**Hand-over after the visit to the transformer maker**

They build oil-filled distribution transformers and need a plug-in bushing. It takes one phase through the earthed tank cover, from the winding lead in the oil to a screened rubber elbow outside. Each transformer takes three; plan for 20,000 bushings a year.

**Ratings.** 24 kV, 250 A continuous, 50 Hz. Tests: 55 kV for one minute, 125 kV impulse. Fault: 6.3 kA for 1 s, 15.8 kA peak. It is plugged only when dead and live only with the elbow on.

**Elbow side (EN 50180, interface A).** Cone 31 mm at the tip, 32.5 mm at the foot, 48 mm long, on a 48.5 mm collar. The elbow's 7.9 mm pin needs 32 mm of depth from the cone's tip. Its wire bail, up to 3.5 mm thick, hooks on at two opposite points on an 87 mm circle, 4 mm below the collar's face, and pulls 500 N in all. Fitters want the cable to leave within 35 degrees of any direction they choose.

**Cover.** Flat, with a 74 mm hole and four M10 studs on a 123 mm circle. Their clamp presses on the flange's outer face. The joint must hold hot oil, about 95 °C. The bushing goes in and comes out from outside.

**Winding lead.** Lug with a 10.5 mm hole, up to 3.5 mm thick, on an M10 thread, under a 2 mm washer and two 8.4 mm nuts, tightened to 12 N m.

**Limits**
- No more than 160 mm deep, from the cover's outer face.
- At least 110 mm of insulating surface under oil between live metal and the cover.
- Mass up to 1.4 kg.

**Earthing.** An M4 point for the earthing cable, reachable after clamping. All metal that can be touched outside is bonded to it, below 0.1 ohm.

**Delivery.** Ready to fit, with the plug face protected. The protection comes off by hand.

## Design

### What the ratings and neighbours ask

Phase to earth is 24/√3 = 13.9 kV in service, but the 55 kV and 125 kV tests size the insulation. The critical place is the cover, where a live rod passes the sharp edge of an earthed hole. The current path has two difficult ends: a lug clamped in oil, and a pin that must slide in by hand and still carry 15.8 kA peak. The elbow, hole, studs and lug are fixed, so the freedom lies between them.

### One solid insulator round everything

Porcelain would insulate, but it is fired before any metal can go in. The rod, earthing points and bail hooks would each need a cemented or clamped joint, and the rod's joint would have to hold oil. An injected thermoplastic could enclose the metal, but the flange is a solid ring 24 mm thick, and such a mass shrinks into voids as it cools. Voids discharge at this voltage.

I choose cast epoxy by automatic pressure gelation, which keeps feeding resin while the part sets. It suits 20,000 a year. It asks for draft, rounded corners and clean sealing places for the mould. The mould parts at the flange's gasket face, so one cup forms the whole plug cone and no flash crosses the sealing surface. The other cup seals on 2.5 mm of bare rod beyond the resin.

### The lug sets the rod's diameter

A 12 mm rod would carry 250 A at 2.2 A/mm². With its edge broken by 0.3 mm, though, it leaves only 15 mm² of shoulder round the lug's 10.5 mm hole, or 16 A/mm². A 20 mm rod leaves 5.5 mm of resin at the cone's tip and adds about 0.2 kg, which uses up the mass limit.

At 15 mm the shoulder gives 76 mm² and 3.3 A/mm², and the cone keeps 8 mm of resin. The rod runs at 250/177 = 1.4 A/mm², or 1.9 at its anchor grooves.

The rod is ETP copper, turned from 15 mm bar. Its shoulder stands clear of the resin, so the lug's clamp force stays in copper. The M10 stud is 24 mm long for a stack of 22.3 mm. Two round grooves, 1 mm deep, hold the rod against pull. A 16 mm knurled band takes the nut's torque: 2 × 12,000/(π × 15² × 16) = 2.1 MPa of shear in the resin.

### A socket that keeps its grip

A separate contact screwed to the rod would add a joint in the current path, buried where nobody can tighten it. I slit six fingers from the rod itself, 30 mm long. Their ridge is 7.5 mm across, so the 7.9 mm pin spreads each by 0.2 mm.

Copper alone would press with only about 3 × 115,000 × 2.7 × 0.2/26.8³ = 10 N a finger and would relax when hot. Three split rings of 301 stainless wire, 0.5 × 2.5 mm, sit round the tips and bring the estimate to about 40 N, still to be tested.

Resin must not enter the slits. A C360 brass hood is pressed over the fingers, with a 13 mm bore on a 13.025 mm seat. Its hoop stress is below 100,000 × 0.025/13 = 192 MPa. Inside it the springs have 0.5 mm of room to spread. Its 8 mm guide holds the pin within 0.05 mm of centre.

### Moving the field away from the hole

Without a screen, the field would crowd into the oil between resin and hole edge. An earthed sleeve, 40 mm across and 50 mm long, brings that stress inside the resin. A closed sleeve would split the casting in two and could part from it as the resin shrinks. I pierce 0.4 mm C260 brass strip with 3.4 mm holes, then roll and weld it; the resin runs through.

The cut ends would be sharp, so each gets a soldered ring of 2 mm brass wire. The rings leave 10.1 mm to the rod. Treated as coaxial cylinders, the stress at the rod is 13.9/(7.5 × ln(17.6/7.5)) = 2.2 kV/mm in service, 8.6 at 55 kV and 19.5 at impulse.

### Bail hooks and earth in one cage

Six separate tabs would need six anchors and six earth connections. One ring stamped from 1 mm 304 stainless does both jobs. It lies 5 mm under the flange's outer face, with six tabs bent up and three lugs bent down. The steel is austenitic because the ring encircles the phase, and magnetic steel would heat.

Six tabs make three opposite pairs. The elbow fits each pair either way round, which gives a cable direction every 60 degrees. Each tab is 10 mm wide with a 4 mm hole: 250/(6 × 1) = 42 MPa.

Three turned brass inserts carry the M4 threads. Each one's stem is pressed through a lug of the ring, and its pip is soldered into a hole of the screen. Three of them centre the screen and join all earthed metal. The flange is 24 mm thick, which puts each 8 mm insert 8 mm from both faces.

### Sealing on the cover

A thin gasket would have little travel to take up an uneven cover. I use a moulded NBR ring, 8.5 mm thick, squeezed to 6 mm, which is 29%. Its 72 mm bore is stretched over the 73.5 mm spigot and stays there in transit. The spigot is 7.5 mm long, so it ends 1.5 mm inside the hole, where it centres the bushing within about 0.7 mm.

The 111 mm flange leaves 1 mm to each stud. Below it, the oil cone tapers from 52.5 to 31.5 mm, which serves as mould draft.

### Bought parts and transport cap

The earthing screws are M4 × 10 pan heads to ISO 7045, with ISO 7089 washers and DIN 127 B spring washers, all stainless. The cap is injected TPE. Its bore is 0.7 mm under the cone, so it grips by friction, and a groove inside lets the air out.

### Order of assembly

1. Solder the edge rings into the screen. Press the inserts through the tab ring until their pips enter the screen, solder them and wash off the flux.
2. Push the springs onto the fingers and press on the hood.
3. Set core and cage in the hot mould, cast, cure and trim.
4. Test for voltage, partial discharge and leaks.
5. Fit washers and screws, then gasket and cap.

### Check against the brief

- **Elbow cone and collar:** met, 31 and 32.5 mm over 48 mm, on 48.5 mm.
- **Pin depth:** met, 35.5 mm from the cone's tip for the 32 mm needed.
- **Bail:** position met, on 87 mm and 4 mm below the collar's face, and the 4 mm holes take the 3.5 mm wire. The steel carries 42 MPa at 500 N, which even tripled at the hole's edge is under its yield of about 205 MPa; its hold in the resin is to be tested.
- **Cable direction:** met, 30 degrees off at worst, within the 35 asked.
- **Hole and studs:** met, and the bushing passes from outside. If it sits off centre by its full 0.7 mm, 0.3 mm remains to a stud. That is on nominal sizes; the buyer must still give the tolerances of hole and studs. The bushing must be turned so that two earthing screws stand 15 degrees from a stud and the third 45; no other position keeps all three as clear.
- **Lead:** the stack fits, 22.3 mm plus a 1 mm chamfer on 24 mm. The 12 N m is to be tested.
- **Depth:** met, 139.5 mm below the cover's face, with 160 allowed.
- **Surface under oil:** met, about 128 mm against at least 110.
- **Mass:** met, about 1.2 kg of the 1.4 kg limit.
- **55 kV and 125 kV:** to be tested, once the field at the edge rings, which the coaxial sum leaves out, has been worked out.
- **250 A continuous:** temperature rise to be tested.
- **Fault current:** not yet shown, and still to be tested. The fingers narrow to 39 mm² under the springs. At 6,300/39 = 162 A/mm² they would heat from 95 °C by roughly 220 K in 1 s if no heat flowed away. That is 315 °C, where IEC 60137 allows 180 °C. Before release the fingers need more copper inside a wider hood, or a heat-flow sum that shows they stay below the limit. At peak, each of twelve contact spots carries 15.8/12 = 1.3 kA, not far below the current estimated to melt it; the contact force this needs must be worked out, and the springs stiffened if they fall short.
- **Earthing:** the M4 points are reachable at the rim. The metal path is unbroken; 0.1 ohm is to be measured.
- **Hot oil seal:** to be tested. There is no hard stop, so the nuts must be drawn down crosswise to a 6 mm gap and locked. Full M10 torque would crush the gasket. Only friction stops the bushing turning.
- **Delivery:** gasket, screws and cap are fitted. The cap's pull-off force is to be tested.
- **Volume:** every process suits 20,000 a year.

design.py (build123d, millimetres) builds the pieces and their assembly, and ends with product, the parts list, where each made piece names the folder of its shop programs. Its other words: bodies: what moves as one, the first standing still; joins: how the copies of a body hold; joints: a tree, each at 0 in the pose drawn; holds_by: the pair that keeps a setting, or hand, or load; flexible: thin and springy; stops: copies that meet at the end of a range; order: each copy with the way it comes from, and how far; show: about six seconds of the product at work; stands: false if it is held, hung or bolted down; mounted: what a wall, door or bench holds; comes_out: pulls right out; part_of: the larger machine; yearly: how many are made in a year; spec: the ratings, loads, sizes and flows of such a product; tools: tool points with their payload.

FILE: design.py
"""Plug-in transformer bushing, 24 kV 250 A, EN 50180 interface A.

The bushing's own z runs from the oil side to the plug side; z = 0 is the flange's gasket face.
"""
from math import radians, tan

from build123d import *


# Flange and oil side: EN 50180 24 kV 250 A seat, tank hole 74, clamp on four M10 studs on 123
FLANGE_D, FLANGE_T, FLANGE_R, FLANGE_DRAFT = 111, 24, 3, 2
SPIGOT_D, SPIGOT_END_D, SPIGOT_H, SPIGOT_R = 73.5, 72.5, 7.5, 1.5  # leads into the hole as the gasket is squeezed
OIL_ROOT_D, OIL_TIP_D, OIL_END, OIL_ROOT_R, OIL_TIP_R = 52.5, 31.5, -118.5, 2, 3
LAND_D, LAND_H = 26, 0.5
PAD_W, PAD_H = 9, 0.1  # flat seats for the earthing washers
EDGE_R = 0.5

# Plug side: EN 50180 outer cone A, for a pin of 7.9
CONE_TIP_D, CONE_FOOT_D, CONE_L, CONE_R = 31, 32.5, 48, 2
COLLAR_D, COLLAR_H, COLLAR_R, COLLAR_ROOT_R = 48.5, 13, 1, 2
EASE = 0.2  # draft on the collar's diameter
MOUTH_D, MOUTH_FLOOR_D, MOUTH_DEPTH = 12, 10, 2
PIN_D = 7.9
COLLAR_TOP = FLANGE_T + COLLAR_H
CONE_TOP = COLLAR_TOP + CONE_L

# Conductor: the rod stands out of the resin, so that the mould seals on it and the winding's lug sits on copper;
# the M10 stud takes the lug, a washer and two nuts
ROD_D, ROD_OUT = 15, 2.5
STUD_D, STUD_PITCH, STUD_L, STUD_CHAMFER = 10, 1.5, 24, 1  # drawn without its centre hole
RELIEF_D, RELIEF_L, RELIEF_R = 8, 3, 1  # the neck lies under the root of the cut thread
GROOVE_R, GROOVE_DEPTH, GROOVES_AT = 2, 1, (16, 44)  # anchors, from the shoulder
KNURL_AT = (22, 38)  # against turning, from the shoulder; drawn plain
SHOULDER = OIL_END - LAND_H - ROD_OUT
STUD_END = SHOULDER - STUD_L

# Socket: a tulip of fingers slit from the rod, inside a pressed-on hood that keeps the resin out and guides the pin
HOOD_BORE, HOOD_END, HOOD_R, GUIDE_D, TIP_GAP = 13, 2, 1.5, 8, 0.5
SEAT_L, SEAT_TIGHT = 8, 0.025
FINGER_COUNT, FINGER_D, FINGER_L, SLIT_W = 6, 12, 30, 0.8
TIP_D, TIP_L = 11, 8.5  # the springs' seat
SOCKET_D, SOCKET_L, PILOT_D, PILOT_L = 8.1, 31, 7.1, 32
LEAD_IN_D, RAMP_L, BACK_RAMP_L = 9, 2, 7
RIDGE_D, RIDGE_L = PIN_D - 0.4, 2.5  # the pin spreads each finger by 0.2
BREAK = 0.3  # of small edges
POINT = 0.3  # of a 118 degree drill, in diameters
HOOD_L = SEAT_L + FINGER_L + TIP_GAP + HOOD_END
HOOD_FOOT = CONE_TOP - MOUTH_DEPTH - HOOD_L
ROD_TOP = HOOD_FOOT + SEAT_L + FINGER_L

# Contact springs: split rings of flat wire with staggered gaps; they bring each finger to about 40 N on the pin
SPRING_COUNT, SPRING_W, SPRING_T = 3, 2.5, 0.5
SPRING_BORE = TIP_D - 0.04  # sprung onto the fingers
SPRING_ARC, SPRING_FREE = 340, 15  # degrees; free, a ring is bent so much further and is 0.5 under its seat

# Earthing points, M4, for the lug of the earthing cable
EARTH_COUNT, EARTH_Z = 3, FLANGE_T / 2
SCREW_D, SCREW_PITCH, SCREW_L, HEAD_D, HEAD_H = 4, 0.7, 10, 8, 3.1
HEAD_R, RECESS_D, RECESS_W, RECESS_DEPTH = 1.8, 4.4, 0.9, 2.2
WASHER_D, WASHER_BORE, WASHER_T = 9, 4.3, 0.8
LOCK_D, LOCK_BORE, LOCK_T, LOCK_GAP = 7.6, 4.1, 0.9, 0.6  # pressed flat by the screw
INSERT_D, INSERT_L, TAP_L, CORE_D, CORE_L = 8, 22, 10, 3.3, 13
INSERT_KNURL_AT, WAIST_D, WAIST_W, WAIST_AT = (3, 12), 6, 2, 15  # from the mouth; knurl drawn plain
PAD_TOP = FLANGE_D / 2 + PAD_H

# Earth screen: thin and open, so that the resin runs through it and keeps hold of it as it shrinks
SCREEN_D, SCREEN_T, SCREEN_L = 40, 0.4, 50
SEAM = 0.1  # welded shut; drawn without the bead
MESH_D, MESH_AROUND, MESH_ROWS, MESH_PITCH = 3.4, 30, 13, 3.5
WIRE_D, WIRE_PROUD = 2, 0.7  # of the edge rings
BEDDED = 0.04
EDGE_RING_D = SCREEN_D - 2 * (SCREEN_T - BEDDED) - WIRE_D
SCREEN_Z = EARTH_Z - 2 * MESH_PITCH  # its middle; a row of holes meets the inserts

# Each insert's stem is pressed through a lug of the tab ring, and its pip centres the screen by one of the holes
LUG_HOLE_D, LUG_TIGHT, LUG_SEAT_L = 5, 0.08, 2
STEM_D, PIP_D, PIP_L = 4.5, MESH_D - 0.1, 0.3
STEM_END = PAD_TOP - SCREEN_D / 2 + BEDDED

# Bail tabs, bent up from one ring that anchors and earths them
TAB_COUNT, TAB_START = 6, 35
TAB_CIRCLE_D, TAB_W, TAB_T, TAB_H, TAB_R = 87, 10, 1, 13.5, 3
TAB_HOLE_D, TAB_HOLE_DOWN = 4, 4.5
RING_D, RING_W, RING_Z, TAB_BEND_R = 77, 4, 18, 1.5
TAB_FOOT = (TAB_CIRCLE_D - RING_D) / 2
TAB_L = FLANGE_T + TAB_H - RING_Z
LUG_CIRCLE_D = 2 * (PAD_TOP - INSERT_L - TAB_T)
LUG_L = RING_Z + TAB_T - EARTH_Z + TAB_W / 2

# Gasket and transport cap
GASKET_D, GASKET_T = 92, 8.5  # unclamped; the tank's clamp is drawn down until the flange stands 6 off the cover
GASKET_BORE = 72  # free size, stretched over the spigot
CAP_HEADROOM, CAP_R = 5, 3
CAP_WALL, CAP_SKIRT, CAP_PLAY = 1.8, 5, 0.5
VENT_W, VENT_DEPTH = 1.5, 0.6  # a groove inside lets the air out under the skirt
CAP_GRIP = 0.7  # its free bore is this much under the cone


def ring_of(radius, z, count, start=0):
    """Places evenly round the axis, each with its x pointing outward."""
    return [Pos(0, 0, z) * place for place in PolarLocations(radius, count, start).local_locations]


EARTH_PLACES = [place * Rot(0, 90, 0) for place in ring_of(PAD_TOP, EARTH_Z, EARTH_COUNT)]
SPRING_PLACES = [Pos(0, 0, ROD_TOP - TIP_L / 2 + (n - SPRING_COUNT / 2) * SPRING_W) * Rot(0, 0, n * 360 / SPRING_COUNT)
                 for n in range(SPRING_COUNT)]
EDGE_RING_PLACES = [Pos(0, 0, SCREEN_Z + way * ((SCREEN_L - WIRE_D) / 2 + WIRE_PROUD)) for way in (-1, 1)]
RING_PLACE = Pos(0, 0, RING_Z)
SCREEN_PLACE = Pos(0, 0, SCREEN_Z)
HOOD_PLACE = Pos(0, 0, HOOD_FOOT)


def half_section(*corners):
    """The sketch for a revolve about z, from corners (diameter, z) or (diameter, z, fillet radius)."""
    with BuildSketch(mode=Mode.PRIVATE) as section:
        Polygon(*[(d / 2, z) for d, z, *_ in corners], align=None)
        for d, z, *radius in corners:
            if radius:
                fillet(section.vertices().sort_by_distance((d / 2, z, 0))[0], radius[0])
    return Plane.XZ * section.sketch


def make_rod():
    """The conductor before its socket is bored and slit."""
    seat_top = HOOD_FOOT + SEAT_L
    with BuildPart() as rod:
        revolve(half_section(
            (0, STUD_END), (STUD_D - 2 * STUD_CHAMFER, STUD_END), (STUD_D, STUD_END + STUD_CHAMFER),
            (STUD_D, SHOULDER), (ROD_D - 2 * BREAK, SHOULDER), (ROD_D, SHOULDER + BREAK),
            (ROD_D, HOOD_FOOT), (HOOD_BORE + SEAT_TIGHT, HOOD_FOOT), (HOOD_BORE + SEAT_TIGHT, seat_top - RAMP_L),
            (FINGER_D, seat_top), (FINGER_D, ROD_TOP - TIP_L), (TIP_D, ROD_TOP - TIP_L),
            (TIP_D, ROD_TOP - BREAK), (TIP_D - 2 * BREAK, ROD_TOP), (0, ROD_TOP)), Axis.Z)
        revolve(half_section((RELIEF_D, SHOULDER - RELIEF_L, RELIEF_R), (ROD_D, SHOULDER - RELIEF_L),
                             (ROD_D, SHOULDER), (RELIEF_D, SHOULDER, RELIEF_R)), Axis.Z, mode=Mode.SUBTRACT)
        with Locations(*[(0, 0, SHOULDER + z) for z in GROOVES_AT]):
            Torus(ROD_D / 2 - GROOVE_DEPTH + GROOVE_R, GROOVE_R, mode=Mode.SUBTRACT)
    return rod.part


def make_conductor():
    bore = [(0, 0), (LEAD_IN_D, 0), (RIDGE_D, RAMP_L), (RIDGE_D, RAMP_L + RIDGE_L),
            (SOCKET_D, RAMP_L + RIDGE_L + BACK_RAMP_L), (SOCKET_D, SOCKET_L), (PILOT_D, PILOT_L),
            (0, PILOT_L + POINT * PILOT_D)]
    with BuildPart() as conductor:
        add(make_rod())
        revolve(half_section(*[(d, ROD_TOP - depth) for d, depth in bore]), Axis.Z, mode=Mode.SUBTRACT)
        with BuildSketch(Plane.XY.offset(ROD_TOP)):
            with PolarLocations(0, FINGER_COUNT // 2):
                Rectangle(ROD_D, SLIT_W)
        extrude(amount=-FINGER_L, mode=Mode.SUBTRACT)
    return conductor.part


def make_contact_spring():
    """Its gap lies toward +x, over a slit."""
    with BuildPart() as spring:
        with BuildSketch(Plane.XZ.rotated((0, 0, 180 - SPRING_ARC / 2))):
            with Locations((SPRING_BORE / 2, 0)):
                Rectangle(SPRING_T, SPRING_W, align=Align.MIN)
        revolve(axis=Axis.Z, revolution_arc=SPRING_ARC)
    return spring.part


def make_socket_hood():
    with BuildPart() as hood:
        revolve(half_section(
            (HOOD_BORE + 2 * BREAK, 0), (ROD_D, 0), (ROD_D, HOOD_L, HOOD_R), (GUIDE_D + 2 * BREAK, HOOD_L),
            (GUIDE_D, HOOD_L - BREAK), (GUIDE_D, HOOD_L - HOOD_END), (HOOD_BORE, HOOD_L - HOOD_END),
            (HOOD_BORE, BREAK)), Axis.Z)
    return hood.part


def mesh_holes():
    """(angle, z) of the screen's holes, in staggered rows that leave a plain band for the seam at -x."""
    return [(step * 180 / MESH_AROUND, (row - MESH_ROWS // 2) * MESH_PITCH) for row in range(MESH_ROWS)
            for step in range(2 - MESH_AROUND + row % 2, MESH_AROUND - 1, 2)]


def make_earth_screen():
    with BuildPart() as screen:
        with BuildSketch():
            Circle(SCREEN_D / 2)
            Circle(SCREEN_D / 2 - SCREEN_T, mode=Mode.SUBTRACT)
            Rectangle(SCREEN_D, SEAM, align=(Align.MAX, Align.CENTER), mode=Mode.SUBTRACT)
        extrude(amount=SCREEN_L / 2, both=True)
        with Locations(*[Rot(0, 0, angle) * Pos(SCREEN_D / 2, 0, z) * Rot(0, 90, 0) for angle, z in mesh_holes()]):
            Cylinder(MESH_D / 2, 4 * SCREEN_T, mode=Mode.SUBTRACT)
    return screen.part


def make_edge_ring():
    """Soldered into an end of the screen, it keeps this round and hides the cut edge from the field."""
    with BuildPart() as ring:
        Torus(EDGE_RING_D / 2, WIRE_D / 2)
    return ring.part


def make_insert_blank():
    """The earthing insert before it is drilled; its mouth is at z = 0."""
    seat_d, seat_end = LUG_HOLE_D + LUG_TIGHT, -INSERT_L - LUG_SEAT_L
    with BuildPart() as blank:
        revolve(half_section(
            (0, 0), (INSERT_D, 0), (INSERT_D, -WAIST_AT), (WAIST_D, -WAIST_AT), (WAIST_D, -WAIST_AT - WAIST_W),
            (INSERT_D, -WAIST_AT - WAIST_W), (INSERT_D, -INSERT_L, EDGE_R), (seat_d, -INSERT_L), (seat_d, seat_end),
            (STEM_D, seat_end - RAMP_L), (STEM_D, -STEM_END), (PIP_D, -STEM_END), (PIP_D, -STEM_END - PIP_L),
            (0, -STEM_END - PIP_L)), Axis.Z)
    return blank.part


def make_earthing_insert():
    with BuildPart() as insert:
        add(make_insert_blank())
        Hole(CORE_D / 2, CORE_L)
        Hole(SCREW_D / 2, TAP_L)
    return insert.part


def bent_ear(length, hole_d, hole_down):
    """A tab or lug: a pierced strip, bent up from a foot that points to -x."""
    with BuildPart() as ear:
        with BuildSketch(Plane.XZ) as side:
            Polygon((0, 0), (0, length), (-TAB_T, length), (-TAB_T, TAB_T), (-TAB_FOOT, TAB_T), (-TAB_FOOT, 0), align=None)
            fillet(side.vertices().sort_by_distance((-TAB_T, TAB_T, 0))[0], TAB_BEND_R)
            fillet(side.vertices().sort_by_distance((0, 0, 0))[0], TAB_BEND_R + TAB_T)
        extrude(amount=TAB_W / 2, both=True)
        fillet(ear.edges().filter_by(Axis.X).group_by(Axis.Z)[-1], TAB_R)
        with Locations(Plane.YZ * Pos(0, length - hole_down)):
            Hole(hole_d / 2)
    return ear.part


def make_bail_tab_ring():
    tab, lug = bent_ear(TAB_L, TAB_HOLE_D, TAB_HOLE_DOWN), bent_ear(LUG_L, LUG_HOLE_D, TAB_W / 2)
    with BuildPart() as ring:
        with BuildSketch():
            Circle((RING_D + RING_W) / 2)
            Circle((RING_D - RING_W) / 2, mode=Mode.SUBTRACT)
        extrude(amount=TAB_T)
        with PolarLocations(TAB_CIRCLE_D / 2, TAB_COUNT, TAB_START):
            add(tab)
        with PolarLocations(LUG_CIRCLE_D / 2, EARTH_COUNT):
            add(Pos(0, 0, TAB_T) * Rot(0, 180, 0) * lug)
        fillet(ring.edges().filter_by(Axis.Z).filter_by(Edge.is_interior), EDGE_R)
    return ring.part


def make_body():
    rim_top_d = FLANGE_D - 2 * FLANGE_T * tan(radians(FLANGE_DRAFT))
    hood_top, land = HOOD_FOOT + HOOD_L, OIL_END - LAND_H
    cast_in = [(make_rod(), [Pos()]), (make_insert_blank(), EARTH_PLACES), (make_bail_tab_ring(), [RING_PLACE]),
               (make_edge_ring(), EDGE_RING_PLACES), (make_earth_screen(), [SCREEN_PLACE])]
    with BuildPart() as body:
        revolve(half_section(
            (0, land), (LAND_D, land), (LAND_D, OIL_END),
            (OIL_TIP_D, OIL_END, OIL_TIP_R), (OIL_ROOT_D, -SPIGOT_H, OIL_ROOT_R),
            (SPIGOT_END_D, -SPIGOT_H, SPIGOT_R), (SPIGOT_D, 0), (FLANGE_D, 0), (rim_top_d, FLANGE_T, FLANGE_R),
            (COLLAR_D + EASE, FLANGE_T, COLLAR_ROOT_R), (COLLAR_D, COLLAR_TOP, COLLAR_R),
            (CONE_FOOT_D, COLLAR_TOP), (CONE_TIP_D, CONE_TOP, CONE_R), (MOUTH_D, CONE_TOP), (MOUTH_FLOOR_D, hood_top),
            (ROD_D, hood_top, HOOD_R), (ROD_D, HOOD_FOOT), (0, HOOD_FOOT)), Axis.Z)
        with BuildSketch(*EARTH_PLACES):
            Circle(PAD_W / 2)
            Rectangle(EARTH_Z, PAD_W, align=(Align.MIN, Align.CENTER))
        extrude(amount=-FLANGE_R)
        for metal, places in cast_in:
            with Locations(*places):
                add(metal, mode=Mode.SUBTRACT)
    return body.part


def make_gasket():
    with BuildPart() as gasket:
        with BuildSketch():
            Circle(GASKET_D / 2)
            Circle(GASKET_BORE / 2, mode=Mode.SUBTRACT)
        extrude(amount=GASKET_T)
        fillet(gasket.edges().filter_by(GeomType.CIRCLE), EDGE_R)
    return gasket.part


def cap_form(wall):
    """The room in the cap, grown by a wall; z = 0 lies on the collar."""
    height = CONE_L + CAP_HEADROOM
    foot_d = CONE_FOOT_D - CAP_GRIP + 2 * wall
    top_d = foot_d - (CONE_FOOT_D - CONE_TIP_D) * height / CONE_L
    skirt_d = COLLAR_D + CAP_PLAY + 2 * wall
    with BuildPart() as form:
        revolve(half_section(
            (0, -CAP_SKIRT), (skirt_d + CAP_PLAY, -CAP_SKIRT), (skirt_d, wall, COLLAR_R + wall),
            (foot_d, wall, CAP_R - wall), (top_d, height + wall, CAP_R + wall), (0, height + wall)), Axis.Z)
    return form.part


def cap_room():
    """The room in the cap, with its vent groove."""
    with BuildPart() as room:
        add(cap_form(VENT_DEPTH))
        Box(COLLAR_D, VENT_W, 2 * CONE_TOP, align=(Align.MIN, Align.CENTER, Align.CENTER), mode=Mode.INTERSECT)
        add(cap_form(0))
    return room.part


def make_cap():
    with BuildPart() as cap:
        add(cap_form(CAP_WALL))
        add(cap_room(), mode=Mode.SUBTRACT)
    return cap.part


def make_earthing_screw():
    with BuildPart() as screw:
        revolve(half_section((0, -SCREW_L), (SCREW_D, -SCREW_L), (SCREW_D, 0), (HEAD_D, 0, BREAK),
                             (HEAD_D, HEAD_H, HEAD_R), (0, HEAD_H)), Axis.Z)
        with BuildSketch(Plane.XZ, Plane.YZ):
            Polygon((-RECESS_W, HEAD_H - RECESS_DEPTH), (RECESS_W, HEAD_H - RECESS_DEPTH),
                    (RECESS_D / 2, HEAD_H), (-RECESS_D / 2, HEAD_H), align=None)
        extrude(amount=RECESS_W / 2, both=True, mode=Mode.SUBTRACT)
    return screw.part


def make_washer():
    with BuildPart() as washer:
        with BuildSketch():
            Circle(WASHER_D / 2)
            Circle(WASHER_BORE / 2, mode=Mode.SUBTRACT)
        extrude(amount=WASHER_T)
    return washer.part


def make_spring_washer():
    with BuildPart() as washer:
        with BuildSketch():
            Circle(LOCK_D / 2)
            Circle(LOCK_BORE / 2, mode=Mode.SUBTRACT)
            Rectangle(LOCK_D, LOCK_GAP, align=(Align.MAX, Align.CENTER), mode=Mode.SUBTRACT)
        extrude(amount=LOCK_T)
    return washer.part


AXIS_Z = FLANGE_D / 2
LYING = Plane((0, 0, AXIS_Z), x_dir=(0, 0, 1), z_dir=(1, 0, 0)).location

if __name__ == "__main__":
    contact_spring, edge_ring, insert = make_contact_spring(), make_edge_ring(), make_earthing_insert()
    washer, spring_washer, screw = make_washer(), make_spring_washer(), make_earthing_screw()
    assembly = Compound(children=[
        LYING * make_body(),  # Body-1
        LYING * make_conductor(),  # Conductor-1
        *[LYING * place * contact_spring for place in SPRING_PLACES],  # Contact spring
        LYING * HOOD_PLACE * make_socket_hood(),  # Socket hood-1
        LYING * SCREEN_PLACE * make_earth_screen(),  # Earth screen-1
        *[LYING * place * edge_ring for place in EDGE_RING_PLACES],  # Edge ring
        LYING * RING_PLACE * make_bail_tab_ring(),  # Bail tab ring-1
        *[LYING * place * insert for place in EARTH_PLACES],  # Earthing insert
        *[LYING * place * washer for place in EARTH_PLACES],  # Washer
        *[LYING * place * Pos(0, 0, WASHER_T) * spring_washer for place in EARTH_PLACES],  # Spring washer
        *[LYING * place * Pos(0, 0, WASHER_T + LOCK_T) * screw for place in EARTH_PLACES],  # Earthing screw
        LYING * Pos(0, 0, -GASKET_T) * make_gasket(),  # Gasket-1
        LYING * Pos(0, 0, COLLAR_TOP) * make_cap(),  # Cap-1
    ])

OUTWARD = {n: list(Plane(LYING * place).z_dir) for n, place in enumerate(EARTH_PLACES, 1)}
SPRINGS = [f"Contact spring-{n + 1}" for n in range(SPRING_COUNT)]
INSERTS = [f"Earthing insert-{n}" for n in OUTWARD]
EDGE_RINGS = ["Edge ring-1", "Edge ring-2"]
CAST_IN = ["Conductor-1", "Socket hood-1", "Earth screen-1", "Bail tab ring-1", *EDGE_RINGS, *INSERTS]
PLUG_SIDE, OIL_SIDE = [1, 0, 0], [-1, 0, 0]
CAP_TRAVEL = CONE_L + CAP_SKIRT + 15

product = {
    "name": "Plug-in transformer bushing 24 kV 250 A",
    "yearly": 20000,
    "part_of": "oil-filled distribution transformer",
    "stands": False,
    "mounted": ["Body-1"],
    "pieces": {
        "Body": {"folder": "body", "material": "cast epoxy", "finish": "#b01616 plastic"},
        "Conductor": {"folder": "conductor", "material": "copper ETP", "finish": "copper",
                      "threads": [{"male": True, "d": STUD_D, "pitch": STUD_PITCH,
                                   "from": [0, 0, STUD_END], "to": [0, 0, SHOULDER - RELIEF_L]}]},
        "Contact spring": {"folder": "contact_spring", "material": "stainless spring steel 301",
                           "finish": "stainless steel", "flexible": True},
        "Socket hood": {"folder": "socket_hood", "material": "brass C360", "finish": "brass"},
        "Earth screen": {"folder": "earth_screen", "material": "brass C260", "finish": "brass"},
        "Edge ring": {"folder": "edge_ring", "material": "brass C260", "finish": "brass"},
        "Earthing insert": {"folder": "earthing_insert", "material": "brass C360", "finish": "brass",
                            "threads": [{"male": False, "d": SCREW_D, "pitch": SCREW_PITCH,
                                         "from": [0, 0, 0], "to": [0, 0, -TAP_L]}]},
        # austenitic, so that the ring round the phase isn't magnetic
        "Bail tab ring": {"folder": "bail_tab_ring", "material": "stainless steel 304", "finish": "stainless steel"},
        "Gasket": {"folder": "gasket", "material": "rubber NBR", "finish": "black rubber"},
        "Cap": {"folder": "cap", "material": "TPE", "finish": "black plastic"},
        "Washer": {"bought": f"ISO7089 M{SCREW_D}", "material": "stainless steel 304", "finish": "stainless steel"},
        "Spring washer": {"bought": f"spring washer DIN 127 B M{SCREW_D}", "material": "stainless spring steel 301",
                          "finish": "stainless steel", "grams": 0.2},
        "Earthing screw": {"bought": f"ISO7045 M{SCREW_D}x{SCREW_L}", "material": "stainless steel 304",
                           "finish": "stainless steel"},
    },
    "bodies": {"bushing": ["Body-1"], "cap": ["Cap-1"]},
    "joins": [
        *[["Body-1", name, "overmould"] for name in CAST_IN],
        *[[name, "Conductor-1", "clamp"] for name in SPRINGS],
        ["Socket hood-1", "Conductor-1", "press"],
        *[[name, "Bail tab ring-1", "press"] for name in INSERTS],
        # tin-silver solder, which bears the hot mould; rosin flux, washed off before casting
        *[[name, "Earth screen-1", "solder"] for name in EDGE_RINGS + INSERTS],
        ["Gasket-1", "Body-1", "press"],  # stretched on by hand
    ],
    # the cap can also be twisted on its cone
    "joints": [{"name": "uncap", "type": "slide", "on": "bushing", "moves": "cap", "at": [COLLAR_TOP, 0, AXIS_Z],
                "axis": PLUG_SIDE, "range": [0, CAP_TRAVEL], "comes_out": True, "holds_by": ["Cap-1", "Body-1"]}],
    "stops": [{"joint": "uncap", "at": 0, "between": ["Cap-1", "Body-1"]}],
    "order": [
        {"put": ["Earth screen-1"]},
        {"put": ["Edge ring-1"], "from": OIL_SIDE, "travel": 10},
        {"put": ["Edge ring-2"], "from": PLUG_SIDE, "travel": 10},
        {"put": ["Bail tab ring-1"], "from": PLUG_SIDE, "travel": 30},
        *[{"put": [f"Earthing insert-{n}"], "from": way, "travel": 25} for n, way in OUTWARD.items()],
        {"group": "core", "steps": [{"put": ["Conductor-1"]},
                                    *[{"put": [name], "from": PLUG_SIDE, "travel": 10} for name in SPRINGS],
                                    {"put": ["Socket hood-1"], "from": PLUG_SIDE, "travel": HOOD_L}]},
        # the mould holds core and cage apart and the body is cast round them, not slid on
        {"put": ["@core"], "from": OIL_SIDE, "travel": CONE_TOP + SCREEN_L / 2},
        {"put": ["Body-1"], "from": PLUG_SIDE, "travel": CONE_TOP - STUD_END},
        *[{"put": [f"{name}-{n}"], "from": way, "travel": 20}
          for n, way in OUTWARD.items() for name in ("Washer", "Spring washer", "Earthing screw")],
        {"put": ["Gasket-1"], "from": OIL_SIDE, "travel": GASKET_T - STUD_END},
        {"put": ["Cap-1"], "from": PLUG_SIDE, "travel": CAP_TRAVEL},
    ],
    "show": [{"move": {"uncap": CAP_TRAVEL}, "seconds": 3}, {"move": {"uncap": 0}, "seconds": 3}],
    "spec": {
        "volts": 24000, "amps": 250, "hz": 50, "ka": 6.3, "bil_kv": 125, "watts_lost": 5, "cooling": "ONAN", "grams": 1200,
        "mates": [["Body-1", "cone A"], ["Body-1", "bushing 24/250"], ["Earthing insert-1", "M4"],
                  ["Conductor-1", "stud M10", [SHOULDER, 0, AXIS_Z], OIL_SIDE]],
        "swap": {"pull": PLUG_SIDE, "grip": "Body-1", "release": "clamp nuts on the tank", "live": False, "tools": True},
        # the elbow's bail pulls at two opposite tabs
        "loads": [{"on": "Bail tab ring-1", "newtons": 250, "way": PLUG_SIDE, "at": list((LYING * place).position)}
                  for place in ring_of(TAB_CIRCLE_D / 2, FLANGE_T + TAB_H - TAB_HOLE_DOWN, 2, TAB_START)],
    },
}
